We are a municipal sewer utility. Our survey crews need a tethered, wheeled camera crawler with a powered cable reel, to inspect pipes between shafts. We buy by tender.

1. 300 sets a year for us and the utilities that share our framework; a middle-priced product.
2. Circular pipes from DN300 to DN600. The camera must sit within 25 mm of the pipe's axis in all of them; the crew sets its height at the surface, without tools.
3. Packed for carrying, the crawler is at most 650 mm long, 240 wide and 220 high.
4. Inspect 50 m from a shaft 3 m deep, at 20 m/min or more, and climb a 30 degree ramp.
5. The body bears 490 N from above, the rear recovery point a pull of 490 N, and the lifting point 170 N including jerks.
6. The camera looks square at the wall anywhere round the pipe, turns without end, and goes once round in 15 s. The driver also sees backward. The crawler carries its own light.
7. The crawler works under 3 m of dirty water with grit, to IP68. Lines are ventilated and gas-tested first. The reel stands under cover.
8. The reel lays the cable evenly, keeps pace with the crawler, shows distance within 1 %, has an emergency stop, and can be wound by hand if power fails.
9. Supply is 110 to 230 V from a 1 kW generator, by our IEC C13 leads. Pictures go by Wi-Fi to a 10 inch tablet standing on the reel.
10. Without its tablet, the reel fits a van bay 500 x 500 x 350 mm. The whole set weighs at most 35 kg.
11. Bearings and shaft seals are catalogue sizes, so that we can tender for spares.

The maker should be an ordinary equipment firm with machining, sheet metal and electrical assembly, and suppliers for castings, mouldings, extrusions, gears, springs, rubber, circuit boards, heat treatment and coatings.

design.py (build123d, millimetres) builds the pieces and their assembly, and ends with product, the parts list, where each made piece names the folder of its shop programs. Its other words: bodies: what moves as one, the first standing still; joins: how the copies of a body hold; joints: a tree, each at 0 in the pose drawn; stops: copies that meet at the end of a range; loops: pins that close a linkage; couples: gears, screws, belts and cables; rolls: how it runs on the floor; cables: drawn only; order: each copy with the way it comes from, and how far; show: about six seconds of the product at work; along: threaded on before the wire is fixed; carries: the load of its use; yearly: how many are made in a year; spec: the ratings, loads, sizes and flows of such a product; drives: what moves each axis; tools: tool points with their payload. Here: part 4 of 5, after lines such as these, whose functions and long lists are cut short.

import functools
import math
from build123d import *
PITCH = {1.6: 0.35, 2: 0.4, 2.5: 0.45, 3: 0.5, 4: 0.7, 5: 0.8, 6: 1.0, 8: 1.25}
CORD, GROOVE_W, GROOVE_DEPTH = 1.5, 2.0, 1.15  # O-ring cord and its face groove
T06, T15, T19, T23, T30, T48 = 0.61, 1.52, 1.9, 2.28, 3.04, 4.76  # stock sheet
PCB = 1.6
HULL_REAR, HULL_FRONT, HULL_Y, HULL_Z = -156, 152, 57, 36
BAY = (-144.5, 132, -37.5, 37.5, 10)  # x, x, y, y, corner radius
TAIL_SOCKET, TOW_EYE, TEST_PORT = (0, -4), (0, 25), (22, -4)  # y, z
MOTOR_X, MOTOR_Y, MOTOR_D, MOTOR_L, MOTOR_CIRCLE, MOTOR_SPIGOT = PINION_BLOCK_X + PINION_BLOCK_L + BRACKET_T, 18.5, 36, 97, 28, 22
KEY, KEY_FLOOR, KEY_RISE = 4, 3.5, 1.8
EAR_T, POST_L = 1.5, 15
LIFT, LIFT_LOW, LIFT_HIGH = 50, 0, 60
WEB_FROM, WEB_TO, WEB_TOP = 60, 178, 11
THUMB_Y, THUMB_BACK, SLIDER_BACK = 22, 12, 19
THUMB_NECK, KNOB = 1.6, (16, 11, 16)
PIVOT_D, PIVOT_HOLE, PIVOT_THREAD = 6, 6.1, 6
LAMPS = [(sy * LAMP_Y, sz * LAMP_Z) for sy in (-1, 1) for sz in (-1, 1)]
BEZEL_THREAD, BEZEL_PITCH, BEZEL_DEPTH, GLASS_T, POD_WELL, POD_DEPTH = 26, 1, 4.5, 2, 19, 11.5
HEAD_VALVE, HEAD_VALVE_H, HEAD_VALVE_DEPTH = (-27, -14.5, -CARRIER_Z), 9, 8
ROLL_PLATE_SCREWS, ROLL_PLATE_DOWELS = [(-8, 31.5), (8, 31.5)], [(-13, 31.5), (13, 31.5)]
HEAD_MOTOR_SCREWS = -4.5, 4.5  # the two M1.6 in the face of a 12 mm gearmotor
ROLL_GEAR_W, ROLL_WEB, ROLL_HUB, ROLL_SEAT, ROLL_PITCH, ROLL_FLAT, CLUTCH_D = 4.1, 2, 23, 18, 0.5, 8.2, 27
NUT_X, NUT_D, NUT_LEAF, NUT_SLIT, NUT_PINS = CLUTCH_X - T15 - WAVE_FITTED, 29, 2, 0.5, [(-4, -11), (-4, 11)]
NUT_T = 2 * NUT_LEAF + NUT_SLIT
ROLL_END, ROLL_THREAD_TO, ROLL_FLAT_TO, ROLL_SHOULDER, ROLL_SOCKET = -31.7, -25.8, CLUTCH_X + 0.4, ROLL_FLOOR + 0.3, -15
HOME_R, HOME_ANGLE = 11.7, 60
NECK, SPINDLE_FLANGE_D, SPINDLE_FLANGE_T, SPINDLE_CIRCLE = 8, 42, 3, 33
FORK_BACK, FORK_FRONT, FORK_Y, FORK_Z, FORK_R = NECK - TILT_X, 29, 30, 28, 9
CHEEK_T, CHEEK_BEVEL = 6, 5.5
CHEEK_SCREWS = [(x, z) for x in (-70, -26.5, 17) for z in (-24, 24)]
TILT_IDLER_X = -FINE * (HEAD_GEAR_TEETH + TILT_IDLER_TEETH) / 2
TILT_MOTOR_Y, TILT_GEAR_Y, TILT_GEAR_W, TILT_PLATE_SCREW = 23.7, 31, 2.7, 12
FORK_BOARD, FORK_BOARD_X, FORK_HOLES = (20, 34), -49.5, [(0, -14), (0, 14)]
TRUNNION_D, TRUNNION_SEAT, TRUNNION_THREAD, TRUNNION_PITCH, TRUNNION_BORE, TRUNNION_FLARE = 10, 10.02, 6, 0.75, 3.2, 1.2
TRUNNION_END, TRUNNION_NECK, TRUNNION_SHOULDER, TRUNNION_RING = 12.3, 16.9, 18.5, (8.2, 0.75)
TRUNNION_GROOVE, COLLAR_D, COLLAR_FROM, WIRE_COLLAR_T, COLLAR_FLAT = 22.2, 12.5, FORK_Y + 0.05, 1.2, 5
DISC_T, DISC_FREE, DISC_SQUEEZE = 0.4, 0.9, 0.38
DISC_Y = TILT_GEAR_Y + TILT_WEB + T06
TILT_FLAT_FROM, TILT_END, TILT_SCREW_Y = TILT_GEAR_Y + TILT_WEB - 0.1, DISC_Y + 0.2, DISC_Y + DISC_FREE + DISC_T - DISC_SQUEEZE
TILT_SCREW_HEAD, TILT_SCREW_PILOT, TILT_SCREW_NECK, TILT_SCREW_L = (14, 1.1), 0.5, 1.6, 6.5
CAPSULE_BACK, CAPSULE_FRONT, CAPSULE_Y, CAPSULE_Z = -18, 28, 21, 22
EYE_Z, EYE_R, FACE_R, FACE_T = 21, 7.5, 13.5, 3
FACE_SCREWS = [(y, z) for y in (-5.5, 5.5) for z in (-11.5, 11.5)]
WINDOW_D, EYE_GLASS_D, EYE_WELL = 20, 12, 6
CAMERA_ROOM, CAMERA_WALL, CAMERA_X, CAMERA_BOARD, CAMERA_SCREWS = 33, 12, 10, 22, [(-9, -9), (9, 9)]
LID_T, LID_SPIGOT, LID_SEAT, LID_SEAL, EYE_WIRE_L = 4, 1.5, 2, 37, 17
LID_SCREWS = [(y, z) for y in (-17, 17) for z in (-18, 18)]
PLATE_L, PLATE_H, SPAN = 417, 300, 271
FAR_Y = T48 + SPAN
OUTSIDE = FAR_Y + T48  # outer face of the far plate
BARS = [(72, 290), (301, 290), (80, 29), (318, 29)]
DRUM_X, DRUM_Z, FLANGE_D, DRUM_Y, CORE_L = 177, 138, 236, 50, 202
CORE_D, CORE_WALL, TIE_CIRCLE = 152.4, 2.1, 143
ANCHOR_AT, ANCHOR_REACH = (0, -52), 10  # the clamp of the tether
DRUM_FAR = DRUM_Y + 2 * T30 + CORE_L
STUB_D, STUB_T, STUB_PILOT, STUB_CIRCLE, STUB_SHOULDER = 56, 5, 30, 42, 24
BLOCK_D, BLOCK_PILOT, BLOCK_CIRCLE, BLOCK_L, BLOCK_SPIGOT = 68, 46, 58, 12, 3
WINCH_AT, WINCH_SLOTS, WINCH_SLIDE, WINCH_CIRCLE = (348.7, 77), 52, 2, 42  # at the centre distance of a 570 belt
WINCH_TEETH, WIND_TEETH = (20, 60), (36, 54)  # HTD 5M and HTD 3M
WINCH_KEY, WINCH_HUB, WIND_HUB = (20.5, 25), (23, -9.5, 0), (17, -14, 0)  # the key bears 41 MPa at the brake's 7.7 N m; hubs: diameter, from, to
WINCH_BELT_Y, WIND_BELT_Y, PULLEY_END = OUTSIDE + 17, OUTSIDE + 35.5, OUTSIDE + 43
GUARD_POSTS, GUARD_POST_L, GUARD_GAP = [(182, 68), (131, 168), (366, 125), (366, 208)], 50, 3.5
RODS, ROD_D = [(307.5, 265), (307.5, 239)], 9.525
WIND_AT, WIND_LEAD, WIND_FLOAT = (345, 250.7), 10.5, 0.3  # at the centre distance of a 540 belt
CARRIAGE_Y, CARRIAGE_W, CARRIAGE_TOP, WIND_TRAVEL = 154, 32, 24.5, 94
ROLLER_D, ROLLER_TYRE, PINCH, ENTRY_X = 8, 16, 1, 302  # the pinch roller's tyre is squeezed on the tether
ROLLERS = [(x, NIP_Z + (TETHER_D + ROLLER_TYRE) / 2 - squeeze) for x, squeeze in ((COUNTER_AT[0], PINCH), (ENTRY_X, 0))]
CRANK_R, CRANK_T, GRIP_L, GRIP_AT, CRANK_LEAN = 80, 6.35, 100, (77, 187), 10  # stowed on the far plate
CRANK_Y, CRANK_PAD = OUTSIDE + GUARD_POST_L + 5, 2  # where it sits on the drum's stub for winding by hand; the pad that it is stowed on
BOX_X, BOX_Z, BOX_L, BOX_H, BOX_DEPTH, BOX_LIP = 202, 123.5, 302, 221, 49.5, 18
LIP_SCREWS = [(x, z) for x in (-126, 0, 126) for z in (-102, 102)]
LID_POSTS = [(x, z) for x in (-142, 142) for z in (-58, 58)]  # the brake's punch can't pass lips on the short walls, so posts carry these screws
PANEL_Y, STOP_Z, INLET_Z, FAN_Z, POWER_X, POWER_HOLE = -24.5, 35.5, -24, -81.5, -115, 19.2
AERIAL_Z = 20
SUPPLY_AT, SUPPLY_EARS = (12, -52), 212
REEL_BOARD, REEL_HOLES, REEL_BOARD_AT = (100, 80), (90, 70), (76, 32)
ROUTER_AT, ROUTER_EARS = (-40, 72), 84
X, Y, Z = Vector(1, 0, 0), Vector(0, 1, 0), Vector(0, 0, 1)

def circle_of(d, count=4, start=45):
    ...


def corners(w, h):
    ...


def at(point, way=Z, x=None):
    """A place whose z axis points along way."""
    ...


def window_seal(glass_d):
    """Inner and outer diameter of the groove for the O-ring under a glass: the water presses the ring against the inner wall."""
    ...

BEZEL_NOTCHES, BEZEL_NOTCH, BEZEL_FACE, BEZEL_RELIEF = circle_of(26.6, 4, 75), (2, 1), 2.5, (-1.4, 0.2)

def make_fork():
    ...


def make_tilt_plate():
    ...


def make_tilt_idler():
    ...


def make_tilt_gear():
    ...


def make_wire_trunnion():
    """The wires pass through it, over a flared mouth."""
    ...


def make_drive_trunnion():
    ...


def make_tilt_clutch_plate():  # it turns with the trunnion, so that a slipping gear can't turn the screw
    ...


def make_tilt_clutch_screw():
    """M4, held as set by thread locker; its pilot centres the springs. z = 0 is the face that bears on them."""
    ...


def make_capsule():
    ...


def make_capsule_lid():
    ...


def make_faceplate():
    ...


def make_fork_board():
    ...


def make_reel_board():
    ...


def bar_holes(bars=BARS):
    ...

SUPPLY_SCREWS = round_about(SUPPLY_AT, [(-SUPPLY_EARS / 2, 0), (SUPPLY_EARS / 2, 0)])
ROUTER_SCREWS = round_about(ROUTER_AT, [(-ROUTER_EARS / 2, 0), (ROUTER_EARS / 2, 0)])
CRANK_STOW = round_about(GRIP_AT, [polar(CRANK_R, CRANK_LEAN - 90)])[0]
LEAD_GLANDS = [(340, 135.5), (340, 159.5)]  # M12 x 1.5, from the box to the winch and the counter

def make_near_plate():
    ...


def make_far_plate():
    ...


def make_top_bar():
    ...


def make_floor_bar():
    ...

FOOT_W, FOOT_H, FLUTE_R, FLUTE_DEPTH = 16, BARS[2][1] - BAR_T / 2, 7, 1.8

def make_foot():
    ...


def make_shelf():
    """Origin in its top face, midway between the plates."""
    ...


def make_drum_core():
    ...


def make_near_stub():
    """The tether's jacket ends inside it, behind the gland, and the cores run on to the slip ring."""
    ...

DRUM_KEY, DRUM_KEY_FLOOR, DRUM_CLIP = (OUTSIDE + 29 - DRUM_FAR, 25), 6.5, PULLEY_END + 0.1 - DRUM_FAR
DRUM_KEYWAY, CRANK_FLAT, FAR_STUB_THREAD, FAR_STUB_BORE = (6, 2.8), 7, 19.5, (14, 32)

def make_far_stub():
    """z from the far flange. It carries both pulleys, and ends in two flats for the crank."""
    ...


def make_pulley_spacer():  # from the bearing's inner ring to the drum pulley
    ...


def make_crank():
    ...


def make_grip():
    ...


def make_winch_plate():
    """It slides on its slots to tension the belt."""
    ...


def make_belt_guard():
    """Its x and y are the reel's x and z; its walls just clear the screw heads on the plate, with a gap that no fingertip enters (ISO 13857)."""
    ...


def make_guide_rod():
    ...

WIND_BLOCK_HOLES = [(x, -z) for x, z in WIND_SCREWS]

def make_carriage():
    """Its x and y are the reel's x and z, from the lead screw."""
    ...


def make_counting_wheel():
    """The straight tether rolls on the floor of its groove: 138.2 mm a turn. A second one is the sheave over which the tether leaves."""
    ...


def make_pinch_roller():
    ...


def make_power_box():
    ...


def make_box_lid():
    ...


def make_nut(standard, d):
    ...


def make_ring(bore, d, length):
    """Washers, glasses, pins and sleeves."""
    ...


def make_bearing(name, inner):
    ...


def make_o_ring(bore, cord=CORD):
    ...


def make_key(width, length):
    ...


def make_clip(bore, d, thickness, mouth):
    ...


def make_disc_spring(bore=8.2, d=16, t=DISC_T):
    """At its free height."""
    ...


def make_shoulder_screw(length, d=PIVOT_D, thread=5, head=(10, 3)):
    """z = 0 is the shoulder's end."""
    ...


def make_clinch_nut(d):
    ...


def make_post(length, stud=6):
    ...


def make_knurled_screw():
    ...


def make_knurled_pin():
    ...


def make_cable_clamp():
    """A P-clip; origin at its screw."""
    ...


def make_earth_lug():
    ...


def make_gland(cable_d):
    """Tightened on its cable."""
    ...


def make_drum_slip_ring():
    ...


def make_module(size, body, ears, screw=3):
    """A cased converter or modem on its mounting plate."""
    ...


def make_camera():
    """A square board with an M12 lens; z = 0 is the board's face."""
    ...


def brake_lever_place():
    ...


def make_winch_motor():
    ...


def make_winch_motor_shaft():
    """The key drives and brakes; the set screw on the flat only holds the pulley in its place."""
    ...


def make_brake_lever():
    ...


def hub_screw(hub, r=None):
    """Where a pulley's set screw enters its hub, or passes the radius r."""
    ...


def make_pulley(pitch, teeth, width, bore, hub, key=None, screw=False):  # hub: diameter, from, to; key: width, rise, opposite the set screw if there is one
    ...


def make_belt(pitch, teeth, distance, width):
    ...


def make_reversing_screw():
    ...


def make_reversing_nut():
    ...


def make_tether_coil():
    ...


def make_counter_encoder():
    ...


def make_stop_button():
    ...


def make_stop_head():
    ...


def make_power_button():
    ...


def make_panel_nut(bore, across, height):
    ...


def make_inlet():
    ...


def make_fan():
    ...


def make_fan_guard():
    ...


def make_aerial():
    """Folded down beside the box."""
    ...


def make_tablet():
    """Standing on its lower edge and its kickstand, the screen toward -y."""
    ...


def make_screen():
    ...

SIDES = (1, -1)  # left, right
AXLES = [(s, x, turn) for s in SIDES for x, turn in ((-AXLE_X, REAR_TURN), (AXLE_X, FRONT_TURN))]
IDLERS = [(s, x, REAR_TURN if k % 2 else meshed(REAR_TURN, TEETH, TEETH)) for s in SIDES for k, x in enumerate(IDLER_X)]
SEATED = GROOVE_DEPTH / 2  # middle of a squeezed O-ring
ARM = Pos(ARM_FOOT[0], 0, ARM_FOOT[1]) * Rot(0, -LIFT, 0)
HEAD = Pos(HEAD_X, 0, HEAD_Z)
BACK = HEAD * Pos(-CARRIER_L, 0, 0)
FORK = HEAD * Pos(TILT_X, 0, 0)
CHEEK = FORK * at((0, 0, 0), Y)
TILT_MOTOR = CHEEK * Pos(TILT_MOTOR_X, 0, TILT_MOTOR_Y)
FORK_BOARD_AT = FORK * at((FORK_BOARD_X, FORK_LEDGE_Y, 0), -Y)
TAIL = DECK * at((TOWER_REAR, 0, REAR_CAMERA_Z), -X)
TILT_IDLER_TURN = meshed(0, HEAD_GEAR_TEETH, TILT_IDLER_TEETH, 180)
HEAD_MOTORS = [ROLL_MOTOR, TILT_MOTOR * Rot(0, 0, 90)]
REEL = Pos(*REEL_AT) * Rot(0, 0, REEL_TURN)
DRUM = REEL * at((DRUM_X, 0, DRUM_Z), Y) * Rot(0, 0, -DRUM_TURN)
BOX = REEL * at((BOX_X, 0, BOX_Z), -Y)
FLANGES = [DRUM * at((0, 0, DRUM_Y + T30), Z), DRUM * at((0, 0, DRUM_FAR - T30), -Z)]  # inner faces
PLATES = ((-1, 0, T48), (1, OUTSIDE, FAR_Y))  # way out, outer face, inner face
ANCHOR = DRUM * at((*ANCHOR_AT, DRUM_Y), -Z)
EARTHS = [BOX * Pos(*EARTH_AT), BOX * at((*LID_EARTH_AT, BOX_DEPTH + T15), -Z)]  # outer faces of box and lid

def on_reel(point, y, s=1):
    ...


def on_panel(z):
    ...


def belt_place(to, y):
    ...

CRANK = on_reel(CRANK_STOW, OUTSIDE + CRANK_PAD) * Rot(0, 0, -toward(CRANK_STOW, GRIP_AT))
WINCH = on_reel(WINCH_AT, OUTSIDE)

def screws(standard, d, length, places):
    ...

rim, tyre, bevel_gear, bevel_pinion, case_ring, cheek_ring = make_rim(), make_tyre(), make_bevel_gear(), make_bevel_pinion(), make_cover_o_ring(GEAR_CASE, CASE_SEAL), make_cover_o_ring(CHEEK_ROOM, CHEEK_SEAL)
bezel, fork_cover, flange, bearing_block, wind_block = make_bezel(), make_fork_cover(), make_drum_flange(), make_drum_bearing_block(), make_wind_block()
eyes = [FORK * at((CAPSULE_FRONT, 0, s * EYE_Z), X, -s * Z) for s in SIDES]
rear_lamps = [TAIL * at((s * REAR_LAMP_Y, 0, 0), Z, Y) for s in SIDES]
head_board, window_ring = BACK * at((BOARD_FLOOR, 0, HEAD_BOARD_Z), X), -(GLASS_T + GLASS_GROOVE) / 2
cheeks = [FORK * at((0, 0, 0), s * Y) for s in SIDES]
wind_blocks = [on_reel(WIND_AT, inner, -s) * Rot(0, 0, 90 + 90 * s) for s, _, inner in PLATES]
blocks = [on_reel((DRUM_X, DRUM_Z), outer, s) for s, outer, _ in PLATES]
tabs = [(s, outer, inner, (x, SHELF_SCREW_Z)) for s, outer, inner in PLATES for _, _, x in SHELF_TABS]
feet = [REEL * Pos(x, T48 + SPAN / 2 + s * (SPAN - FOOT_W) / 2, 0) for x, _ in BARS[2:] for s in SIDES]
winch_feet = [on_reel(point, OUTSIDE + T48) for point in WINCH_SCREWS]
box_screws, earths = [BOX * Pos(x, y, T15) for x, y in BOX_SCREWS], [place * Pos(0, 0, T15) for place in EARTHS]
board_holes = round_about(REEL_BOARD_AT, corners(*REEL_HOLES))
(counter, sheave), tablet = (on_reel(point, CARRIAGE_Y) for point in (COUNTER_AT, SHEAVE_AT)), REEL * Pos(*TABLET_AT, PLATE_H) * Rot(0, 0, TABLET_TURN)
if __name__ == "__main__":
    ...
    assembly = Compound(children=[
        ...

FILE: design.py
        *screws("ISO7045", 2.5, 6, [BACK * at((0, y, z), -X) for y, z in ROLL_PLATE_SCREWS] + [TILT_MOTOR * Pos(0, s * TILT_PLATE_SCREW, T15) for s in SIDES]),  # Plate screw
        # fork and camera
        FORK * make_fork(),  # Fork-1
        FORK * at((FORK_BACK + SEATED, 0, 0), X) * make_o_ring(16),  # Spindle O-ring-1
        *screws("ISO10642", 3, 8, [HEAD * at((NECK - SPINDLE_FLANGE_T + 0.05, y, z), -X) for y, z in circle_of(SPINDLE_CIRCLE)]),  # Spindle screw
        FORK_BOARD_AT * make_fork_board(),  # Fork board-1
        *screws("ISO7045", 2, 5, [FORK_BOARD_AT * Pos(x, y, PCB) for x, y in FORK_HOLES]),  # Fork board screw
        *[place * Pos(0, 0, FORK_Y) * fork_cover for place in cheeks],  # Fork cover
        *[place * Pos(0, 0, FORK_Y + SEATED) * cheek_ring for place in cheeks],  # Fork O-ring
        *screws("ISO4762", 2.5, 8, [place * Pos(x, y, FORK_Y + CHEEK_T - 2.5) for place in cheeks for x, y in CHEEK_SCREWS]),  # Fork screw
        *[place * Pos(0, 0, FORK_Y - 5) * make_bearing("6800", False) for place in cheeks],  # Tilt bearing outer ring
        *[place * Pos(0, 0, FORK_Y - 5) * make_bearing("6800", True) for place in cheeks],  # Tilt bearing inner ring
        *[place * Pos(0, 0, TRUNNION_GROOVE + GROOVE_W / 2) * make_o_ring(9.5) for place in cheeks],  # Trunnion O-ring
        *[place * Pos(0, 0, TRUNNION_SHOULDER - TRUNNION_RING[1] / 2) * make_o_ring(6, 1) for place in cheeks],  # Capsule O-ring
        cheeks[0] * make_drive_trunnion(),  # Drive trunnion-1
        cheeks[1] * make_wire_trunnion(),  # Wire trunnion-1
        HEAD_MOTORS[1] * make_tilt_plate(),  # Tilt plate-1
        CHEEK * Pos(TILT_IDLER_X, 0, FORK_Y - 4.2) * make_ring(0, 3, 8),  # Tilt idler pin-1
        CHEEK * Pos(TILT_IDLER_X, 0, TILT_GEAR_Y) * Rot(0, 0, TILT_IDLER_TURN) * make_tilt_idler(),  # Tilt idler-1
        CHEEK * Pos(0, 0, TILT_GEAR_Y) * make_tilt_gear(),  # Tilt gear-1
        CHEEK * Pos(0, 0, DISC_Y - T06) * make_tilt_clutch_plate(),  # Tilt clutch plate-1
        *[CHEEK * Pos(0, 0, DISC_Y - DISC_SQUEEZE / 2 + k * DISC_T) * make_disc_spring() for k in range(2)],  # Tilt clutch spring
        CHEEK * Pos(0, 0, TILT_SCREW_Y) * make_tilt_clutch_screw(),  # Tilt clutch screw-1
        FORK * make_capsule(),  # Capsule-1
        FORK * at((CAMERA_X, 0, 0), X) * make_camera(),  # Camera-1
        *screws("ISO7045", 2, 5, [FORK * at((CAMERA_X - PCB, y, z), -X) for y, z in CAMERA_SCREWS]),  # Camera screw
        FORK * at((CAPSULE_BACK + SEATED, 0, 0), X) * make_o_ring(LID_SEAL - CORD),  # Lid O-ring-1
        FORK * at((CAPSULE_BACK, 0, 0), -X) * make_capsule_lid(),  # Capsule lid-1
        *screws("ISO4762", 2.5, 5, [FORK * at((CAPSULE_BACK - LID_T + 2.5, y, z), -X) for y, z in LID_SCREWS]),  # Capsule screw
        *[place * Pos(0, 0, window_ring) * make_o_ring(window_seal(WINDOW_D)[0]) for place in (FORK * at((CAPSULE_FRONT, 0, 0), X), TAIL)],  # Window O-ring
        FORK * at((CAPSULE_FRONT - GLASS_T, 0, 0), X) * make_ring(0, WINDOW_D, GLASS_T),  # Camera window-1
        *[place * Pos(0, 0, window_ring) * make_o_ring(window_seal(EYE_GLASS_D)[0]) for place in eyes + rear_lamps],  # Eye O-ring
        FORK * at((CAPSULE_FRONT, 0, 0), X) * make_faceplate(),  # Faceplate-1
        *screws("ISO7045", 1.6, 5, [FORK * at((CAPSULE_FRONT + FACE_T - 1, y, z), X) for y, z in FACE_SCREWS]),  # Face screw
        # reel frame
        on_reel((0, 0), T48, -1) * make_near_plate(),  # Near plate-1
        on_reel((0, 0), OUTSIDE, -1) * make_far_plate(),  # Far plate-1
        *[REEL * Pos(x, T48 + SPAN / 2, z) * make_top_bar() for x, z in BARS[:2]],  # Top bar
        *[REEL * Pos(x, T48 + SPAN / 2, z) * make_floor_bar() for x, z in BARS[2:]],  # Floor bar
        *screws("ISO7380", 6, 16, [on_reel(point, outer, s) for s, outer, _ in PLATES for point in bar_holes()]),  # Bar screw
        *[place * make_foot() for place in feet],  # Foot
        *screws("ISO4762", 5, 20, [place * at((0, 0, FOOT_H - 12), -Z) for place in feet]),  # Foot screw
        REEL * Pos(0, T48 + SPAN / 2, PLATE_H) * make_shelf(),  # Shelf-1
        *[place * make_clinch_nut(4) for place in [on_reel(point, inner - s * T15, -s) for s, _, inner, point in tabs] + [f * Pos(x, y) for f in FLANGES for x, y in circle_of(STUB_CIRCLE)] + [FLANGES[0] * Pos(*ANCHOR_AT)]],  # Clinch nut M4
        *screws("ISO7380", 4, 10, [on_reel(point, outer, s) for s, outer, _, point in tabs]),  # Shelf screw
        tablet * make_tablet(),  # Tablet-1
        tablet * make_screen(),  # Tablet screen-1
        # drum
        *[place * bearing_block for place in blocks],  # Drum bearing block
        *screws("ISO7380", 4, 10, [place * at((x, y, -T48), -Z) for place in blocks for x, y in circle_of(BLOCK_CIRCLE)]),  # Block screw
        *[place * Pos(0, 0, -BLOCK_SPIGOT) * make_bearing("6004", False) for place in blocks],  # Drum bearing outer ring
        *[place * Pos(0, 0, -BLOCK_SPIGOT) * make_bearing("6004", True) for place in blocks],  # Drum bearing inner ring
        *[place * Pos(0, 0, -T30) * flange for place in FLANGES],  # Drum flange
        FLANGES[0] * make_drum_core(),  # Drum core-1
        FLANGES[0] * make_tether_coil(),  # Tether-1
        *screws("ROD", 5, 222, [FLANGES[0] * Pos(x, y, CORE_L + 10) for x, y in circle_of(TIE_CIRCLE)]),  # Tie rod
        *[place * at((x, y, -T30), -Z) * make_nut("ISO7040", 5) for place in FLANGES for x, y in circle_of(TIE_CIRCLE)],  # Tie nut
        DRUM * make_near_stub(),  # Near stub-1
        DRUM * Pos(0, 0, DRUM_FAR) * make_far_stub(),  # Far stub-1
        *screws("ISO7380", 4, 12, [place * at((x, y, -T30 - STUB_T), -Z) for place in FLANGES for x, y in circle_of(STUB_CIRCLE)]),  # Stub screw
        ANCHOR * make_cable_clamp(),  # Tether clamp-1
        *screws("ISO7380", 4, 8, [ANCHOR * Pos(0, 0, 1.6)]),  # Clamp screw
        DRUM * Pos(DRUM_KEY_FLOOR, 0, DRUM_FAR + DRUM_KEY[0]) * make_key(6, DRUM_KEY[1]),  # Drum key-1
        blocks[1] * Pos(0, 0, 12 - BLOCK_SPIGOT) * make_pulley_spacer(),  # Pulley spacer-1
        DRUM * Pos(0, 0, WINCH_BELT_Y) * make_pulley(5, WINCH_TEETH[1], 15, 20, (30, 0, WIND_BELT_Y - 1.5 - WINCH_BELT_Y), DRUM_KEYWAY),  # Drum pulley-1
        DRUM * Pos(0, 0, WIND_BELT_Y) * make_pulley(3, WIND_TEETH[0], 6, 20, (30, 0, PULLEY_END - WIND_BELT_Y), DRUM_KEYWAY),  # Wind drive pulley-1
        DRUM * Pos(0, 0, DRUM_FAR + DRUM_CLIP) * make_clip(19, 24.5, 1.2, 3),  # Drum circlip-1
        on_reel(CRANK_STOW, FAR_Y, -1) * make_clinch_nut(6),  # Clinch nut M6-1
        on_reel(CRANK_STOW, OUTSIDE) * make_ring(8, 32, CRANK_PAD),  # Crank pad-1
        CRANK * make_crank(),  # Crank-1
        CRANK * Pos(0, 0, CRANK_T) * make_knurled_screw(),  # Crank screw-1
        CRANK * Pos(CRANK_R, 0, CRANK_T + 0.25) * make_grip(),  # Grip-1
        CRANK * Pos(CRANK_R, 0, CRANK_T) * make_shoulder_screw(80, 8, 6, (13, 5.5)),  # Grip screw-1
        blocks[0] * Pos(0, 0, BLOCK_L) * Rot(0, 0, 45) * make_drum_slip_ring(),  # Drum slip ring-1
        blocks[0] * Pos(0, 0, 2) * make_ring(0, 8, BLOCK_L + 7.9),  # Drum slip ring rotor-1
        *screws("ISO7380", 4, 6, [blocks[0] * Pos(x, y, BLOCK_L + T15) for x, y in circle_of(BLOCK_CIRCLE, 2)]),  # Drum ring screw
        # winch and level wind
        WINCH * make_winch_plate(),  # Winch plate-1
        *[place * make_ring(4.3, 9, 0.8) for place in winch_feet],  # Slot washer
        *screws("ISO7380", 4, 10, [place * Pos(0, 0, 0.8) for place in winch_feet]),  # Slot screw
        WINCH * make_winch_motor(),  # Winch motor-1
        WINCH * brake_lever_place() * make_brake_lever(),  # Brake lever-1
        WINCH * make_winch_motor_shaft(),  # Winch motor shaft-1
        WINCH * Rot(0, 0, 180) * Pos(KEY_FLOOR, 0, WINCH_KEY[0]) * make_key(KEY, WINCH_KEY[1]),  # Winch key-1
        *screws("ISO7380", 5, 12, [WINCH * Pos(x, y, T48) for x, y in circle_of(WINCH_CIRCLE, 4, 0)]),  # Winch screw
        on_reel(WINCH_AT, WINCH_BELT_Y) * make_pulley(5, WINCH_TEETH[0], 15, 12, WINCH_HUB, (KEY, KEY_RISE), screw=True),  # Winch pulley-1
        on_reel(WIND_AT, WIND_BELT_Y) * make_pulley(3, WIND_TEETH[1], 6, 8, WIND_HUB, screw=True),  # Wind pulley-1
        *screws("ISO4026", 4, 5, [on_reel(WINCH_AT, WINCH_BELT_Y) * at(hub_screw(WINCH_HUB, 10.5), X), on_reel(WIND_AT, WIND_BELT_Y) * at(hub_screw(WIND_HUB), X)]),  # Pulley set screw
        *[on_reel(point, OUTSIDE) * make_post(GUARD_POST_L, T48) for point in GUARD_POSTS],  # Guard post
        on_reel((0, 0), OUTSIDE + GUARD_POST_L + T15, -1) * make_belt_guard(),  # Belt guard-1
        *screws("ISO7380", 3, 6, [on_reel(point, OUTSIDE + GUARD_POST_L + T15) for point in GUARD_POSTS]),  # Guard screw
        belt_place(WINCH_AT, WINCH_BELT_Y) * make_belt(5, WINCH_TEETH[::-1], math.dist((DRUM_X, DRUM_Z), WINCH_AT), 15),  # Winch belt-1
        belt_place(WIND_AT, WIND_BELT_Y) * make_belt(3, WIND_TEETH, math.dist((DRUM_X, DRUM_Z), WIND_AT), 6),  # Wind belt-1
        *[place * wind_block for place in wind_blocks],  # Wind block
        *screws("ISO7380", 4, 12, [place * Pos(x, y, 8) for place in wind_blocks for x, y in WIND_BLOCK_HOLES]),  # Wind block screw
        *[place * Pos(0, 0, 3) * make_bearing("688", False) for place in wind_blocks],  # Wind bearing outer ring
        *[place * Pos(0, 0, 3) * make_bearing("688", True) for place in wind_blocks],  # Wind bearing inner ring
        on_reel(WIND_AT, T48) * make_reversing_screw(),  # Reversing screw-1
        on_reel(WIND_AT, CARRIAGE_Y, -1) * make_reversing_nut(),  # Reversing nut-1
        *screws("ISO7380", 4, 16, [on_reel(WIND_AT, CARRIAGE_Y, -1) * at((0, CARRIAGE_TOP, 0), Y)]),  # Nut screw
        *[on_reel(point, T48) * make_guide_rod() for point in RODS],  # Guide rod
        *screws("ISO7380", 5, 12, [on_reel(point, outer, s) for s, outer, _ in PLATES for point in RODS]),  # Rod screw
        on_reel(WIND_AT, CARRIAGE_Y, -1) * make_carriage(),  # Carriage-1
        *[place * make_counting_wheel() for place in (counter, sheave)],  # Counting wheel
        *[place * Pos(0, 0, -CARRIAGE_W / 2) * make_ring(0, 6, CARRIAGE_W) for place in (counter, sheave)],  # Counter shaft
        counter * at((0, 0, -CARRIAGE_W / 2), -Z) * make_ring(0, 6, 2),  # Counter magnet-1
        counter * at((0, 0, -CARRIAGE_W / 2), -Z) * make_counter_encoder(),  # Counter encoder-1
        *screws("ISO7045", 3, 8, [counter * at((s * 10, 0, -CARRIAGE_W / 2 - 2), -Z) for s in SIDES]),  # Encoder screw
        *[on_reel(point, CARRIAGE_Y) * make_pinch_roller() for point in ROLLERS],  # Pinch roller
        *[on_reel(point, CARRIAGE_Y - 6) * make_ring(ROLLER_D - 0.4, ROLLER_TYRE, 12) for point in ROLLERS],  # Roller tyre
        *[on_reel(point, CARRIAGE_Y - CARRIAGE_W / 2) * make_knurled_pin() for point in ROLLERS],  # Roller pin
        # power box
        BOX * make_power_box(),  # Power box-1
        *[BOX * at((x, y, BOX_DEPTH - T15), -Z) * make_clinch_nut(3) for x, y in LIP_SCREWS],  # Clinch nut M3
        *[BOX * Pos(x, y, T15) * make_post(BOX_DEPTH - T15) for x, y in LID_POSTS],  # Lid post
        *[BOX * Pos(x, y) * make_ring(3, 4.2, 8) for x, y in board_holes],  # Standoff
        *screws("ISO7380", 4, 6, [place * Pos(0, 0, 0.5) for place in box_screws]),  # Box screw
        *[place * make_ring(0, 4, 12) for place in EARTHS],  # Earth stud
        *[place * make_ring(4.3, 8, 0.5) for place in earths + box_screws],  # Toothed washer
        *[place * Pos(0, 0, 0.5) * Rot(0, 0, 90) * make_earth_lug() for place in earths],  # Earth lug
        *[place * Pos(0, 0, 1.3) * make_nut("ISO4032", 4) for place in earths],  # Earth nut
        on_reel(LEAD_GLANDS[0], T48) * make_gland(5),  # Winch lead gland-1

        on_reel(LEAD_GLANDS[1], T48) * make_gland(3),  # Counter lead gland-1
        BOX * Pos(*SUPPLY_AT, T15) * make_module((220, 62), (200, 62, 40), [(s * SUPPLY_EARS / 2, 0) for s in SIDES], 4),  # Power supply-1
        BOX * Pos(*ROUTER_AT, T15) * make_module((94, 36), (72, 36, 22), [(s * ROUTER_EARS / 2, 0) for s in SIDES], 4),  # Router-1
        *screws("ISO7380", 4, 8, [BOX * Pos(x, y, T15 + EAR_T) for x, y in SUPPLY_SCREWS + ROUTER_SCREWS]),  # Module screw
        BOX * Pos(*REEL_BOARD_AT, 8) * make_reel_board(),  # Reel board-1
        on_panel(STOP_Z) * make_stop_button(),  # Stop button-1
        on_panel(STOP_Z) * make_stop_head(),  # Stop button head-1
        on_panel(STOP_Z) * Pos(0, 0, -T15 - 5) * make_panel_nut(22, 27, 5),  # Stop button nut-1
        BOX * at((POWER_X, BOX_H / 2, -PANEL_Y), Y) * make_power_button(),  # Power button-1
        BOX * at((POWER_X, BOX_H / 2 - T15, -PANEL_Y), -Y) * make_panel_nut(19, 22, 3),  # Power button nut-1
        on_panel(INLET_Z) * make_inlet(),  # Mains inlet-1
        *screws("ISO7045", 3, 8, [on_panel(INLET_Z) * Pos(s * 20, 0, 3) for s in SIDES]),  # Inlet screw
        *[on_panel(INLET_Z) * at((s * 20, 0, -T15), -Z, Y) * make_nut("ISO4032", 3) for s in SIDES],  # Inlet nut
        on_panel(FAN_Z) * at((0, 0, -T15), -Z) * make_fan(),  # Fan-1
        on_panel(FAN_Z) * make_fan_guard(),  # Fan guard-1
        *screws("ISO7045", 3, 12, [on_panel(FAN_Z) * Pos(x, y, 4) for x, y in corners(32, 32)]),  # Fan screw
        BOX * at((BOX_L / 2, AERIAL_Z, 38), X, Y) * make_aerial(),  # Aerial-1
        BOX * at((BOX_L / 2 - T15, AERIAL_Z, 38), -X) * make_panel_nut(6.35, 8, 2),  # Aerial nut-1
        BOX * Pos(0, 0, BOX_DEPTH) * make_box_lid(),  # Box lid-1
        *screws("ISO7380", 3, 6, [BOX * Pos(x, y, BOX_DEPTH + T15) for x, y in LIP_SCREWS + LID_POSTS]),  # Lid screw
    ])


# ================================================================ the product
ALU, SHEET, STAINLESS, TURNED, POM = "aluminium 6061-T6", "aluminium 5052-H32", "stainless steel 304", "stainless steel 303", "acetal (POM)"
WETTED, HARD_DRAWN = "stainless steel 316", "stainless steel 301"
GREY, BRIGHT, STEEL, BLACK, DARK = "#98958e anodised", "aluminium", "stainless steel", "black plastic", "#1f1f21 paint"


def named(piece, *numbers):
    return [f"{piece}-{n}" for n in numbers]


def span(piece, first, count):
    return named(piece, *range(first, first + count))


def each(number, *pieces):
    return [f"{piece}-{number}" for piece in pieces]


def thread(male, d, start, end, pitch=None):
    start, end = ((0, 0, p) if isinstance(p, (int, float)) else p for p in (start, end))
    return {"male": male, "d": d, "pitch": pitch or PITCH[d], "from": list(start), "to": list(end)}


def made(material, finish, *names, **more):
    return {name: {"folder": name.lower().replace(" ", "_"), "material": material, "finish": finish, **more} for name in names}


def bought(what, *names, **more):
    return {name: {"bought": what, **more} for name in names}


def shoulder_screw(name, length, d=PIVOT_D, size=5):
    return bought(f"low-head shoulder screw {d} x {length}, M{size}, hardened stainless, with locking patch", name, material="stainless steel 420", finish=STEEL, threads=[thread(True, size, 0, -PIVOT_THREAD)])


def hex_post(name, length, stud=6):
    return bought(f"hex spacer M3 x {length:.0f}, male and female", name, material="brass C360", finish="brass", threads=[thread(True, 3, 0, -stud), thread(False, 3, length, length - 7)])


def rubber(what, *names):
    return bought(what, *names, material="rubber NBR", finish="black rubber")


def glass(what, *names):
    return bought(what, *names, material="glass", finish="clear")


def spot(place, *point):
    return list((place * Pos(*point)).position) if point else list(place.position)


def way_of(place, way=Z):
    return list(Vector(*spot(place, *way)) - place.position)


def hinge(name, on, moves, place, way=Z, **more):
    return {"name": name, "type": "hinge", "on": on, "moves": moves, "at": spot(place), "axis": way_of(place, way), **more}


def cable(d, finish, *legs):
    """legs: a body, a place, and points in that place."""
    points = [(body, Vector(*spot(place, *p))) for body, place, *along in legs for p in along]
    heading = lambda k: sum(((points[j + 1][1] - points[j][1]).normalized() for j in (k - 1, k) if 0 <= j < len(points) - 1), Vector()).normalized()
    return {"d": d, "finish": finish, "through": [[body, list(p), list(heading(k))] for k, (body, p) in enumerate(points)]}


def leads(d, across, *legs):
    """A red and a black wire side by side."""
    def shifted(finish, by):
        wire = cable(d, finish, *legs)
        return {**wire, "through": [[body, list(Vector(*point) + by), heading] for body, point, heading in wire["through"]]}
    return [shifted(finish, across.normalized() * s * 0.55 * d) for finish, s in (("red plastic", 1), (BLACK, -1))]


def put(copies, way=Z, travel=60, **more):
    return {"put": [copies] if isinstance(copies, str) else copies, "from": list(way), "travel": travel, **more}


def by_path(copies, *moves):
    return {"put": [copies] if isinstance(copies, str) else copies, "path": [list(m) for m in moves]}


def group(name, first, *more):
    return {"group": name, "steps": [{"put": [first]}, *more]}


HAND = {1: "left", -1: "right"}
WHEEL = [f"{HAND[s]} {'rear' if x < 0 else 'front'} wheel" for s, x, _ in AXLES]
AXLE = ["Rear axle-1", "Front axle-1", "Rear axle-2", "Front axle-2"]
TRUNNIONS = ["Drive trunnion-1", "Wire trunnion-1"]
IDLER = [f"{HAND[s]} idler {k % 5 + 1}" for k, (s, _, _) in enumerate(IDLERS)]
WORLD, PLAN = Location(), lambda point: Pos(point[0], 0, point[1])
ACROSS, ALONG = Vector(*way_of(REEL, Y)), Vector(*way_of(REEL, X))
ARM_UP = Vector(*way_of(ARM))
WINCH_MOTOR = "planetary gear motor 52 mm, 48 V 60 W, 19:1, IP65, with keyed shaft and spring-applied brake of 0.4 N m, lifted by 12 V 5 W"

pieces = {
    **made(ALU, GREY, "Hull", "Side cover", "Belly cover", "Deck", "Bearing housing", "Lamp housing", "Rear housing", "Fork", "Fork cover", "Capsule", "Capsule lid", "Slider", "Tail plate"),
    **made(ALU, BRIGHT, "Rim", "Motor bracket", "Pinion block", "Bail bracket", "Bezel", "Faceplate", "Top bar", "Floor bar", "Foot", "Drum core", "Drum bearing block", "Winch plate", "Pulley spacer", "Wind block", "Counting wheel"),
    **made(ALU, "#7d7e80 paint", "Near plate", "Far plate", "Drum flange"), **made(ALU, DARK, "Crank"),
    **made(SHEET, "#55565a paint", "Shelf"), **made(SHEET, DARK, "Power box", "Box lid", "Belt guard"),
    **made(STAINLESS, STEEL, "Upper arm", "Lower link", "Stay", "Roll plate", "Tilt plate", "Clutch plate", "Tilt clutch plate", "Guide rod"), **made(HARD_DRAWN, STEEL, "Bail"),
    **made(WETTED, STEEL, "Rear axle", "Front axle", "Thumb screw", "Spindle", "Drive trunnion", "Wire trunnion"), **made(TURNED, STEEL, "Near stub", "Far stub", "Roll spacer", "Pinion spacer", "Tilt clutch screw"),
    **made("stainless steel 420", STEEL, "Seal sleeve", "Roll sleeve"),
    **made("steel C45", "blackened steel", "Axle gear", "Idler gear"),
    **made("brass C360", "brass", "Roll gear", "Head pinion", "Tilt idler", "Tilt gear", "Clutch nut"), **made("brass C360", "nickel", "Bail spacer"),
    **made(POM, BLACK, "Foot spacer", "Arm spacer", "Link spacer", "Grip", "Carriage", "Pinch roller"),
    **made("rubber NBR", "black rubber", "Tyre"), **made("FR4", "green plastic", "Drive board", "Lamp board", "Head board", "Fork board", "Reel board"),
    # standard parts; screws, nuts and washers are A2 stainless. Set screws, and all screws of drives, head and drum, go in with medium thread locker
    **bought("ISO7380 M3x8", "Side screw", "Belly screw", finish=STEEL), **bought("ISO7380 M3x6", "Lid screw", "Guard screw", finish=STEEL),
    **bought("ISO7380 M4x6", "Box screw", "Drum ring screw"), **bought("ISO7380 M4x8", "Module screw", "Clamp screw"), **bought("ISO7380 M4x10", "Shelf screw", "Block screw", "Slot screw", finish=STEEL),
    **bought("ISO7380 M4x12", "Stub screw", "Wind block screw", finish=STEEL), **bought("ISO7380 M4x16", "Nut screw", finish=STEEL), **bought("ISO7380 M4x22", "Bail screw", finish=STEEL),
    **bought("ISO7380 M5x12", "Winch screw", "Rod screw", finish=STEEL), **bought("ISO7380 M6x16", "Bar screw", finish=STEEL),
    **bought("ISO10642 M3x8", "Housing screw", "Spindle screw", finish=STEEL), **bought("ISO10642 M3x10", "Deck screw", "Motor screw", finish=STEEL),
    **bought("ISO4762 M2.5x5", "Capsule screw", finish=STEEL), **bought("ISO4762 M2.5x8", "Fork screw", finish=STEEL), **bought("ISO4762 M3x10", "Bracket screw"), **bought("ISO4762 M4x45", "Pinion block screw"),
    **bought("ISO4762 M3x16", "Short carrier screw", finish=STEEL), **bought("ISO4762 M3x35", "Long carrier screw", finish=STEEL), **bought("ISO4762 M4x16", "Lug screw", finish=STEEL),
    **bought("ISO4762 M5x20", "Foot screw"), **bought("ISO7089 M4", "Slot washer"), **bought("STUD M4x12", "Earth stud", finish=DARK), **bought("ISO4032 M4", "Earth nut"),
    **bought("ISO7045 M1.6x3", "Head motor screw", "Slip ring screw"), **bought("ISO7045 M1.6x5", "Face screw", finish=STEEL), **bought("ISO7045 M2x5", "Camera screw", "Head board screw", "Fork board screw"),
    **bought("ISO7045 M2.5x6", "Plate screw", "Tail screw"), **bought("ISO7045 M3x6", "Board screw"), **bought("ISO7045 M3x8", "Encoder screw", "Inlet screw"), **bought("ISO7045 M3x12", "Fan screw", finish="blackened steel"),
    **bought("ISO4026 M2x3", "Head set screw"), **bought("ISO4026 M2x2.5", "Clutch lock screw"), **bought("ISO4026 M4x5", "Pulley set screw"), **bought("ROD M5x222", "Tie rod"),
    **bought("ISO7040 M8", "Wheel nut", finish=STEEL), **bought("ISO7040 M5", "Tie nut"), **bought("ISO4032 M3", "Inlet nut"), **bought("DIN1587 M4", "Bail nut", finish=STEEL),
    **bought("CLINCH M3", "Clinch nut M3"), **bought("CLINCH M4", "Clinch nut M4"), **bought("CLINCH M6", "Clinch nut M6"), **bought("STANDOFF M3x8", "Standoff"), **bought("DIN137 M4", "Wave washer", finish=STEEL),
    **bought("ISO2338 2.5x6", "Plate dowel"), **bought("ISO2338 3x8", "Side dowel", "Bracket dowel", "Tilt idler pin"), **bought("ISO2338 6x32", "Counter shaft"),
    **bought("hardened dowel pin ISO 8734 A 8 x 18, m6", "Idler pin", material="bearing steel 100Cr6", finish="steel"),
    **bought("wrapped bush ISO 3547 8 x 10 x 8, steel-backed, with acetal lining", "Idler bush", material="steel C45", finish="steel"),
    **bought("pin 4 x 32 with one knurled end, A2", "Roller pin", material=STAINLESS, finish=STEEL), **bought("circlip DIN 471 20 x 1.2", "Drum circlip", material="spring steel", finish="blackened steel"),
    **bought("DIN6799 9", "Bevel clip"), **bought("circlip DIN 471 15 x 1", "Pinion circlip", material="spring steel", finish="blackened steel"),
    **bought("disc spring DIN 2093 C 16 x 8.2 x 0.4", "Tilt clutch spring", material="spring steel", finish="blackened steel", flexible=True),
    **bought("wave spring washer 18.4 x 27 x 0.5, three waves", "Roll clutch spring", material="spring steel", finish="blackened steel", flexible=True),
    **bought("MAGNET 6x2", "Counter magnet"), **bought("MAGNET 3x2", "Home magnet"), **bought("ISO4762 M5x8", "Stop screw", finish=STEEL), **bought("ISO7040 M5", "Stop nut", finish=STEEL),
    **bought("wide washer 8.4 x 20 x 3, A2", "Wheel washer", material=STAINLESS, finish=STEEL),
    **bought("knurled screw DIN 653 M6 x 18", "Crank screw", material=STAINLESS, finish=STEEL, threads=[thread(True, 6, 0, -18)]),
    **bought("P-clip for 7 mm cable, A2", "Tether clamp", material=STAINLESS, finish=STEEL), **rubber("sleeve NBR 7.6 x 16 x 12, 50 Shore A", "Roller tyre"),
    **rubber("rubber washer 8 x 32 x 2, self-adhesive", "Crank pad"), **bought("parallel key DIN 6885 A 2 x 2 x 12", "Pinion key", material="steel C45", finish="steel"),
    **bought("parallel key DIN 6885 A 4 x 4 x 10", "Gear key", material="steel C45", finish="steel"), **bought("parallel key DIN 6885 A 4 x 4 x 10, A4", "Wheel key", "Bevel key", material=STAINLESS, finish=STEEL),
    **bought("parallel key DIN 6885 A 6 x 6 x 25", "Drum key", material="steel C45", finish="steel"), **bought("parallel key DIN 6885 A 4 x 4 x 25", "Winch key", material="steel C45", finish="steel"),
    **shoulder_screw("Arm foot screw", 2.5), **shoulder_screw("Slider screw", 5), **shoulder_screw("Pivot screw", 9), **shoulder_screw("Link head screw", 13), **shoulder_screw("Grip screw", 80, 8, 6),
    **{f"{where} bearing {ring} ring": {"bought": f"BEARING {size}"} for where, size in (("Hull", 6001), ("Wheel", 6002), ("Pinion", 6802), ("Roll", 6804), ("Tilt", 6800), ("Drum", 6004), ("Wind", 688)) for ring in ("outer", "inner")},
    **bought("ORING 49.5x1.5", "Housing O-ring"), **bought("ORING 35.5x1.5", "Lid O-ring"), **bought("ORING 20x1.5", "Lamp O-ring"), **bought("ORING 19.5x1.5", "Roll sleeve O-ring"), **bought("ORING 16x1.5", "Spindle O-ring"),
    **bought("ORING 9.5x1.5", "Trunnion O-ring"), **bought("ORING 6x1", "Capsule O-ring"), **bought("ORING 16.5x1.5", "Window O-ring"), **bought("ORING 8.5x1.5", "Eye O-ring"), **bought("ORING 14.5x1.5", "Sleeve O-ring"),
    **rubber("O-ring NBR 203 x 1.5", "Side O-ring"), **rubber("O-ring NBR 221 x 1.5", "Belly O-ring"), **rubber("O-ring NBR 126 x 1.5", "Deck O-ring"),
    **rubber("O-ring NBR 65 x 1.5", "Carrier O-ring"), **rubber("O-ring NBR 75 x 1.5", "Fork O-ring"),
    **rubber("radial shaft seal NBR 20 x 30 x 5, stainless spring", "Axle seal"), **rubber("radial shaft seal NBR 25 x 35 x 4, rubber-cased, stainless spring", "Roll seal"),
    **glass("toughened glass 24.6 x 2", "Lamp glass"), **glass("toughened glass 12 x 2", "Small glass"), **glass("sapphire window 20 x 2", "Camera window", "Rear camera glass"),
    **hex_post("Board post", POST_L), **hex_post("Lid post", BOX_DEPTH - T15), **hex_post("Guard post", GUARD_POST_L, T48),
    **bought("cable gland M12 x 1.5, IP68, for 7 mm, with its seal", "Gland", material="brass C360", finish="chrome", threads=[thread(True, 12, 0, -6, 1.5)]),
    **bought("eye bolt M6, A2", "Tow eye", material=STAINLESS, finish=STEEL, threads=[thread(True, 6, 0, -8)]),
    **bought("tank valve M8 x 1 with cap and seal", "Test valve", material="brass C360", finish="chrome", threads=[thread(True, 8, 0, -8, 1)]),
    **bought("low tank valve M8 x 1 with cap and seal", "Head valve", material=STAINLESS, finish="blackened steel", threads=[thread(True, 8, 0, -8, 1)]),
    **bought("cable gland M12 x 1.5, IP68, for 3 to 6.5 mm, with its seal", "Winch lead gland", "Counter lead gland", material="PA6", finish=BLACK, threads=[thread(True, 12, 0, -6, 1.5)]),
    # units of the crawler
    **bought("brushless planetary gear motor 36 mm, 24 V 50 W, 27:1, with Hall sensors and keyed shaft", "Drive motor", finish="steel", grams=500, threads=[thread(False, 3, (x, y, 0), (x, y, -6.6)) for x, y in circle_of(MOTOR_CIRCLE)]),
    **bought("brushless planetary gear motor 36 mm, 24 V 50 W, 27:1, with Hall sensors and keyed shaft", "Drive motor shaft", finish="steel", grams=12),
    **bought("bevel gear of a 2:1 set, module 1.5, 30 teeth, hardened", "Bevel gear", material="steel C45", finish="blackened steel"),
    **bought("bevel pinion of a 2:1 set, module 1.5, 15 teeth, hardened, with ground hollow shank for a keyed 8 mm motor shaft", "Bevel pinion", material="steel C45", finish="blackened steel"),
    **bought("gear motor 12 mm, 34 long, 12 V 1 W, 1000:1, with Hall encoder", "Head motor", finish="steel", grams=13, threads=[thread(False, 1.6, (x, 0, 0), (x, 0, -2.5)) for x in HEAD_MOTOR_SCREWS]),
    **bought("gear motor 12 mm, 34 long, 12 V 1 W, 1000:1, with Hall encoder", "Head motor shaft", finish="steel", grams=1),
    **bought("capsule slip ring 12.5 mm, 12 ways of 2 A", "Head slip ring", finish=BLACK, grams=7), **bought("capsule slip ring 12.5 mm, 12 ways of 2 A", "Head slip ring rotor", finish=BLACK, grams=2),
    **bought("Hall switch 3.3 V, 3 mT, on a carrier board", "Home sensor", finish=BLACK, grams=0.3),
    **bought("DC-DC converter 48 V (36 to 60 V) to 24 V 350 W", "Converter", finish=BLACK, grams=120), **bought("power-line modem with two-channel video server, 12 V 4 W", "Modem", finish=BLACK, grams=40),
    **bought("camera module 2 MP, 12 V 1 W, 22 mm board, M12 lens", "Camera", finish=BLACK, grams=12), **bought("bullet camera 2 MP, 12 V 1 W, 14 mm", "Rear camera", finish=BLACK, grams=7),
    **bought("LED 7 W 9 V on a 16 mm metal-core board", "Main LED", finish="#f4f1dc plastic", grams=1.2), **bought("LED 3 W 3 V on a notched 7 mm metal-core board", "Small LED", finish="#f4f1dc plastic", grams=0.3),
    **bought("bulkhead socket M16 x 1.5, 4 poles of 10 A, IP68, with its seal", "Tail socket", finish=STEEL, grams=45, threads=[thread(True, 16, 0, -14, 1.5), thread(True, 18, 7, 16, 1)]),
    **bought("tether plug, 4 poles of 10 A, IP68, with bend guard; the aramid is potted in, 2 kN", "Tether plug", finish=STEEL, grams=60, threads=[thread(False, 18, 7, 16, 1)]),
    # units of the reel
    **bought("tether, flexible cord 7 mm, 60 m, 2 cores of 2 mm2 and a twisted pair, aramid braid, polyurethane jacket", "Tether", material="rubber", finish="#f0641e plastic", grams=4070),
    **bought(WINCH_MOTOR, "Winch motor", finish=DARK, grams=1500,
             threads=[*(thread(False, 5, (x, y, 0), (x, y, -11)) for x, y in circle_of(WINCH_CIRCLE, 4, 0)), thread(False, 5, spot(brake_lever_place()), spot(brake_lever_place(), 0, 0, -9))]),
    **bought(WINCH_MOTOR, "Winch motor shaft", finish="steel", grams=40),
    **bought("hand release lever M5 of the brake, self-resetting", "Brake lever", finish=BLACK, grams=8, threads=[thread(True, 5, 0, -8)]),
    **bought("timing pulley HTD 5M, 60 teeth", "Drum pulley", material=ALU, finish=BRIGHT), **bought("timing pulley HTD 3M, 36 teeth", "Wind drive pulley", material=ALU, finish=BRIGHT),
    **bought("timing pulley HTD 5M, 20 teeth, bore 12 with keyway", "Winch pulley", material=ALU, finish=BRIGHT, threads=[thread(False, 4, hub_screw(WINCH_HUB), hub_screw(WINCH_HUB, 6))]),
    **bought("timing pulley HTD 3M, 54 teeth", "Wind pulley", material=ALU, finish=BRIGHT, threads=[thread(False, 4, hub_screw(WIND_HUB), hub_screw(WIND_HUB, 4))]),
    **rubber("timing belt HTD 570-5M-15", "Winch belt"), **rubber("timing belt HTD 540-3M-6", "Wind belt"),
    **bought("self-reversing lead screw 16 x 10.5, stainless, stroke 188, with nut", "Reversing screw", finish=STEEL, grams=400),
    **bought("self-reversing lead screw 16 x 10.5, stainless, stroke 188, with nut", "Reversing nut", finish="bronze", grams=85, threads=[thread(False, 4, (0, 13, 0), (0, 8, 0))]),
    **bought("capsule slip ring 22 mm, 4 ways of 10 A", "Drum slip ring", finish=BLACK, grams=35), **bought("capsule slip ring 22 mm, 4 ways of 10 A", "Drum slip ring rotor", finish=BLACK, grams=3),
    **bought("magnetic encoder 5 V, 1024 steps, potted, IP67", "Counter encoder", finish=BLACK, grams=5),
    **bought("power supply 110 to 230 V to 48 V 500 W, enclosed", "Power supply", finish=BRIGHT, grams=900), **bought("power-line modem with Wi-Fi router, 12 V 6 W", "Router", finish=BLACK, grams=70),
    **bought("emergency stop 22 mm, latching, one break contact 10 A", "Stop button", finish=BLACK, grams=35, threads=[thread(True, 22, 0, -8, 1)]),
    **bought("emergency stop 22 mm, latching, one break contact 10 A", "Stop button head", finish="#e23c46 plastic", grams=10),
    **bought("panel nut M22 x 1", "Stop button nut", finish=BLACK, grams=2, threads=[thread(False, 22, 0, 5, 1)]),
    **bought("latching push switch 19 mm, 250 V 10 A", "Power button", finish=STEEL, grams=22, threads=[thread(True, 19, 0, -12, 1)]),
    **bought("panel nut M19 x 1", "Power button nut", finish=STEEL, grams=3, threads=[thread(False, 19, 0, 3, 1)]),
    **bought("mains inlet IEC C14 with fuse 6.3 A", "Mains inlet", finish=BLACK, grams=18), **bought("fan guard 40 mm with filter", "Fan guard", finish=BLACK, grams=7),
    **bought("fan 40 mm, 12 V 1 W, with threaded inserts", "Fan", finish=BLACK, grams=16, threads=[thread(False, 3, (x, y, 0), (x, y, 10)) for x, y in corners(32, 32)]),
    **bought("Wi-Fi aerial, folding, SMA bulkhead", "Aerial", finish=BLACK, grams=12, threads=[thread(True, 6.35, 0, -7, 0.7)]),
    **bought("toothed lock washer DIN 6798 A 4.3", "Toothed washer", material="spring steel", finish="steel"), **bought("ring terminal M4, 1.5 mm2", "Earth lug", material="copper", finish="steel"),
    **bought("SMA panel nut", "Aerial nut", finish="brass", grams=0.5, threads=[thread(False, 6.35, 0, 2, 0.7)]),
    **bought("tablet 10.1 inch with kickstand and battery", "Tablet", finish="white plastic", grams=480), **bought("tablet 10.1 inch with kickstand and battery", "Tablet screen", finish="#3f6078 plastic", grams=60),
}
pieces["Hull"]["threads"] = [thread(False, d, (HULL_REAR, *point), (BAY[0], *point), pitch) for d, pitch, point in ((16, 1.5, TAIL_SOCKET), (8, 1, TEST_PORT))]
pieces["Lamp housing"]["threads"] = [thread(False, BEZEL_THREAD, (0, y, z), (-BEZEL_DEPTH - 0.5, y, z), BEZEL_PITCH) for y, z in LAMPS] + [thread(False, 8, HEAD_VALVE, Vector(HEAD_VALVE) + Z * HEAD_VALVE_DEPTH, 1)]
pieces["Spindle"]["threads"] = [thread(True, ROLL_SEAT, ROLL_THREAD_TO, ROLL_END, ROLL_PITCH)]
pieces["Clutch nut"]["threads"] = [thread(False, ROLL_SEAT, 0, NUT_T, ROLL_PITCH), thread(False, 2, (HOME_R, 0, NUT_T), (HOME_R, 0, NUT_T - NUT_LEAF))]
pieces["Tilt clutch screw"]["threads"] = [thread(True, 4, -TILT_SCREW_NECK, -TILT_SCREW_L)]
pieces["Bezel"]["threads"] = [thread(True, BEZEL_THREAD, BEZEL_RELIEF[0], -BEZEL_DEPTH, BEZEL_PITCH)]
pieces["Thumb screw"]["threads"] = [thread(True, 5, -THUMB_NECK, -11)]
pieces["Wire trunnion"]["threads"] = [thread(True, TRUNNION_THREAD, TRUNNION_NECK, TRUNNION_END, TRUNNION_PITCH)]
pieces["Drive trunnion"]["threads"] = [*pieces["Wire trunnion"]["threads"], thread(False, 4, TILT_END, TILT_END - TILT_SCREW_L - 0.5)]
pieces["Capsule"]["threads"] = [thread(False, TRUNNION_THREAD, (0, s * (TRUNNION_SHOULDER - TRUNNION_RING[1]), 0), (0, s * CAMERA_WALL, 0), TRUNNION_PITCH) for s in SIDES]
pieces["Slider"]["threads"] = [thread(False, 5, (-THUMB_BACK, s * THUMB_Y, WEB_TOP - T19), (-THUMB_BACK, s * THUMB_Y, -5)) for s in SIDES]

bodies = {
    "hull": ["Hull-1"],
    **{WHEEL[k]: [AXLE[k], *each(k + 1, "Hull bearing inner ring", "Wheel bearing inner ring", "Gear key", "Wheel key", "Axle gear", "Seal sleeve", "Sleeve O-ring", "Rim", "Tyre", "Wheel washer", "Wheel nut"),
                  *(each(k // 2 + 1, "Bevel key", "Bevel gear", "Bevel clip") if k % 2 == 0 else [])] for k in range(4)},
    **{name: each(k + 1, "Idler gear", "Idler bush") for k, name in enumerate(IDLER)},
    **{f"{HAND[s]} motor": [*each(k + 1, "Drive motor shaft", "Pinion key", "Bevel pinion", "Pinion spacer", "Pinion circlip"), *span("Pinion bearing inner ring", 2 * k + 1, 2)] for k, s in enumerate(SIDES)},
    "upper arm": each(1, "Upper arm", "Stop screw", "Stop nut"), "slider": ["Slider-1", *span("Thumb screw", 1, 2), *span("Slider screw", 1, 2)],
    **{f"{HAND[s]} {part.lower()}": [f"{part}-{k + 1}"] for k, s in enumerate(SIDES) for part in ("Lower link", "Stay")},
    "bail": ["Bail-1"],
    "carrier": [*each(1, "Lamp housing", "Rear housing", "Carrier O-ring", "Roll plate", "Head slip ring", "Head motor", "Home sensor", "Head board", "Head valve"), "Gland-2",
                *(c for p in ("Main LED", "Lamp O-ring", "Lamp glass", "Bezel") for c in span(p, 1, 4)), *span("Pivot screw", 3, 2), *span("Roll seal", 1, 2),
                *(c for p in ("Long carrier screw", "Short carrier screw", "Roll bearing outer ring", "Slip ring screw", "Head motor screw", "Plate screw", "Plate dowel", "Head board screw", "Link head screw", "Arm spacer", "Link spacer") for c in span(p, 1, 2))],
    "roll motor": each(1, "Head motor shaft", "Head pinion", "Head set screw"),
    "fork": [*each(1, "Fork", "Spindle", "Roll spacer", "Roll gear", "Clutch plate", "Roll clutch spring", "Clutch nut", "Clutch lock screw", "Home magnet", "Head slip ring rotor", "Spindle O-ring", "Tilt plate", "Tilt idler pin"),
             *each(1, "Roll sleeve", "Roll sleeve O-ring", "Fork board"), *span("Fork board screw", 1, 2), *each(2, "Head motor", "Home sensor"), *span("Spindle screw", 1, 4), *span("Fork screw", 1, 12), *span("Plate dowel", 3, 2),
             *(c for p in ("Roll bearing inner ring", "Fork cover", "Fork O-ring", "Tilt bearing outer ring", "Trunnion O-ring") for c in span(p, 1, 2)), *span("Head motor screw", 3, 2), *span("Plate screw", 3, 2)],
    "tilt motor": each(2, "Head motor shaft", "Head pinion", "Head set screw"), "tilt idler": ["Tilt idler-1"],
    "camera": [*each(1, "Capsule", "Camera", "Lid O-ring", "Capsule lid", "Window O-ring", "Camera window", "Faceplate", "Tilt gear", "Tilt clutch plate", "Tilt clutch screw"), "Home magnet-2", *TRUNNIONS, *span("Capsule screw", 1, 4), *span("Face screw", 1, 4),
               *(c for p in ("Tilt bearing inner ring", "Tilt clutch spring", "Capsule O-ring", "Camera screw", "Eye O-ring", "Small LED", "Small glass") for c in span(p, 1, 2))],
    "reel": [*each(1, "Near plate", "Far plate", "Shelf", "Tablet", "Tablet screen", "Drum slip ring", "Winch plate", "Winch motor", "Brake lever", "Winch belt", "Wind belt", "Power box", "Power supply", "Router", "Reel board",
                   "Stop button", "Stop button head", "Stop button nut", "Power button", "Power button nut", "Mains inlet", "Fan", "Fan guard", "Aerial", "Aerial nut", "Box lid", "Winch lead gland", "Counter lead gland",
                   "Belt guard", "Clinch nut M6", "Crank pad", "Crank", "Crank screw", "Grip screw"), *span("Board screw", 9, 4),
             *(c for count, names in ((2, ("Top bar", "Floor bar", "Drum bearing block", "Drum bearing outer ring", "Drum ring screw", "Wind block", "Wind bearing outer ring", "Guide rod", "Inlet screw", "Inlet nut",
                                           "Earth stud", "Earth lug", "Earth nut")),
                                      (4, ("Foot", "Foot screw", "Slot washer", "Slot screw", "Guard post", "Guard screw", "Winch screw", "Wind block screw", "Rod screw", "Standoff", "Box screw", "Module screw", "Fan screw", "Lid post")),
                                      (6, ("Clinch nut M3", "Clinch nut M4", "Shelf screw", "Toothed washer")), (8, ("Block screw",)), (10, ("Lid screw",)), (16, ("Bar screw",))) for p in names for c in span(p, 1, count))],
    "drum": [*each(1, "Drum core", "Tether", "Near stub", "Far stub", "Drum key", "Drum pulley", "Wind drive pulley", "Pulley spacer", "Drum circlip", "Tether clamp", "Clamp screw", "Drum slip ring rotor"), "Gland-3",
             *span("Drum flange", 1, 2), *span("Drum bearing inner ring", 1, 2), *span("Tie rod", 1, 4), *span("Tie nut", 1, 8), *span("Stub screw", 1, 8), *span("Clinch nut M4", 7, 9)],
    "grip": ["Grip-1"], "winch motor": each(1, "Winch motor shaft", "Winch key", "Winch pulley", "Pulley set screw"),
    "wind screw": ["Reversing screw-1", "Wind pulley-1", "Pulley set screw-2", *span("Wind bearing inner ring", 1, 2)],
    "carriage": [*each(1, "Carriage", "Reversing nut", "Nut screw", "Counter encoder"), *span("Roller pin", 1, 2), *span("Encoder screw", 1, 2)],
    "counter": each(1, "Counting wheel", "Counter shaft", "Counter magnet"), "sheave": each(2, "Counting wheel", "Counter shaft"),
    "pinch roller": each(1, "Pinch roller", "Roller tyre"), "entry roller": each(2, "Pinch roller", "Roller tyre"),
}

joins = [
    *([a, b, "press"] for k in range(4) for n in [k + 1] for a, b in (
        (f"Hull bearing inner ring-{n}", AXLE[k]), (f"Wheel bearing outer ring-{n}", f"Bearing housing-{n}"), *((seal, f"Bearing housing-{n}") for seal in span("Axle seal", 2 * n - 1, 2)),
        (f"Pinion bearing inner ring-{n}", f"Bevel pinion-{k // 2 + 1}"), (f"Side dowel-{n}", "Hull-1"), (f"Plate dowel-{n}", "Lamp housing-1" if n < 3 else "Fork-1"))),
    *([a, b, "press"] for n in range(1, 11) for a, b in ((f"Idler pin-{n}", "Hull-1"), (f"Idler bush-{n}", f"Idler gear-{n}"))),
    *([a, b, "press"] for n in (1, 2) for a, b in (
        (f"Roll bearing outer ring-{n}", "Lamp housing-1"), (f"Tilt bearing outer ring-{n}", "Fork-1"), (f"Drum bearing outer ring-{n}", f"Drum bearing block-{n}"),
        (f"Roll seal-{n}", "Lamp housing-1"), (f"Bracket dowel-{n}", "Pinion block-1"), (f"Wind bearing outer ring-{n}", f"Wind block-{n}"), (f"Roller pin-{n}", "Carriage-1"), (f"Roller tyre-{n}", f"Pinch roller-{n}"))),
    *([copy, "Power box-1", "press"] for copy in [*span("Clinch nut M3", 1, 6), *span("Standoff", 1, 4), "Earth stud-1"]), ["Earth stud-2", "Box lid-1", "press"], ["Clinch nut M6-1", "Far plate-1", "press"],
    *([f"Clinch nut M4-{n}", "Shelf-1" if n < 7 else f"Drum flange-{1 + (10 < n < 15)}", "press"] for n in range(1, 16)),
    ["Tilt idler pin-1", "Fork-1", "press"],
    *([f"Counter shaft-{n}", f"Counting wheel-{n}", "glue"] for n in (1, 2)),  # retaining compound
    ["Head slip ring rotor-1", "Spindle-1", "glue"], ["Drum slip ring rotor-1", "Near stub-1", "glue"], ["Crank pad-1", "Far plate-1", "glue"],
    *([f"Tyre-{n}", f"Rim-{n}", "glue"] for n in range(1, 5)),
    *([f"Main LED-{n}", "Lamp housing-1", "glue"] for n in range(1, 5)),  # with thermal adhesive, as are the small ones
    *([f"Small LED-{n}", "Capsule-1" if n < 3 else "Deck-1", "glue"] for n in range(1, 5)), ["Rear camera-1", "Deck-1", "glue"],
    ["Counter magnet-1", "Counter shaft-1", "glue"], ["Home magnet-1", "Clutch nut-1", "glue"], ["Home sensor-1", "Roll plate-1", "glue"],
    ["Home magnet-2", "Capsule-1", "glue"], ["Home sensor-2", "Fork-1", "glue"],  # this magnet lies in the wet, under its epoxy
    ["Drum circlip-1", "Far stub-1", "snap"], *([f"{clip}-{n}", f"{shaft}-{n}", "snap"] for clip, shaft in (("Bevel clip", "Rear axle"), ("Pinion circlip", "Bevel pinion")) for n in (1, 2)),
    ["Tether-1", "Drum core-1", "linked"], ["Tablet-1", "Shelf-1", "rests"],
]

LIFT_RANGE = [LIFT_LOW - LIFT, LIFT_HIGH - LIFT]
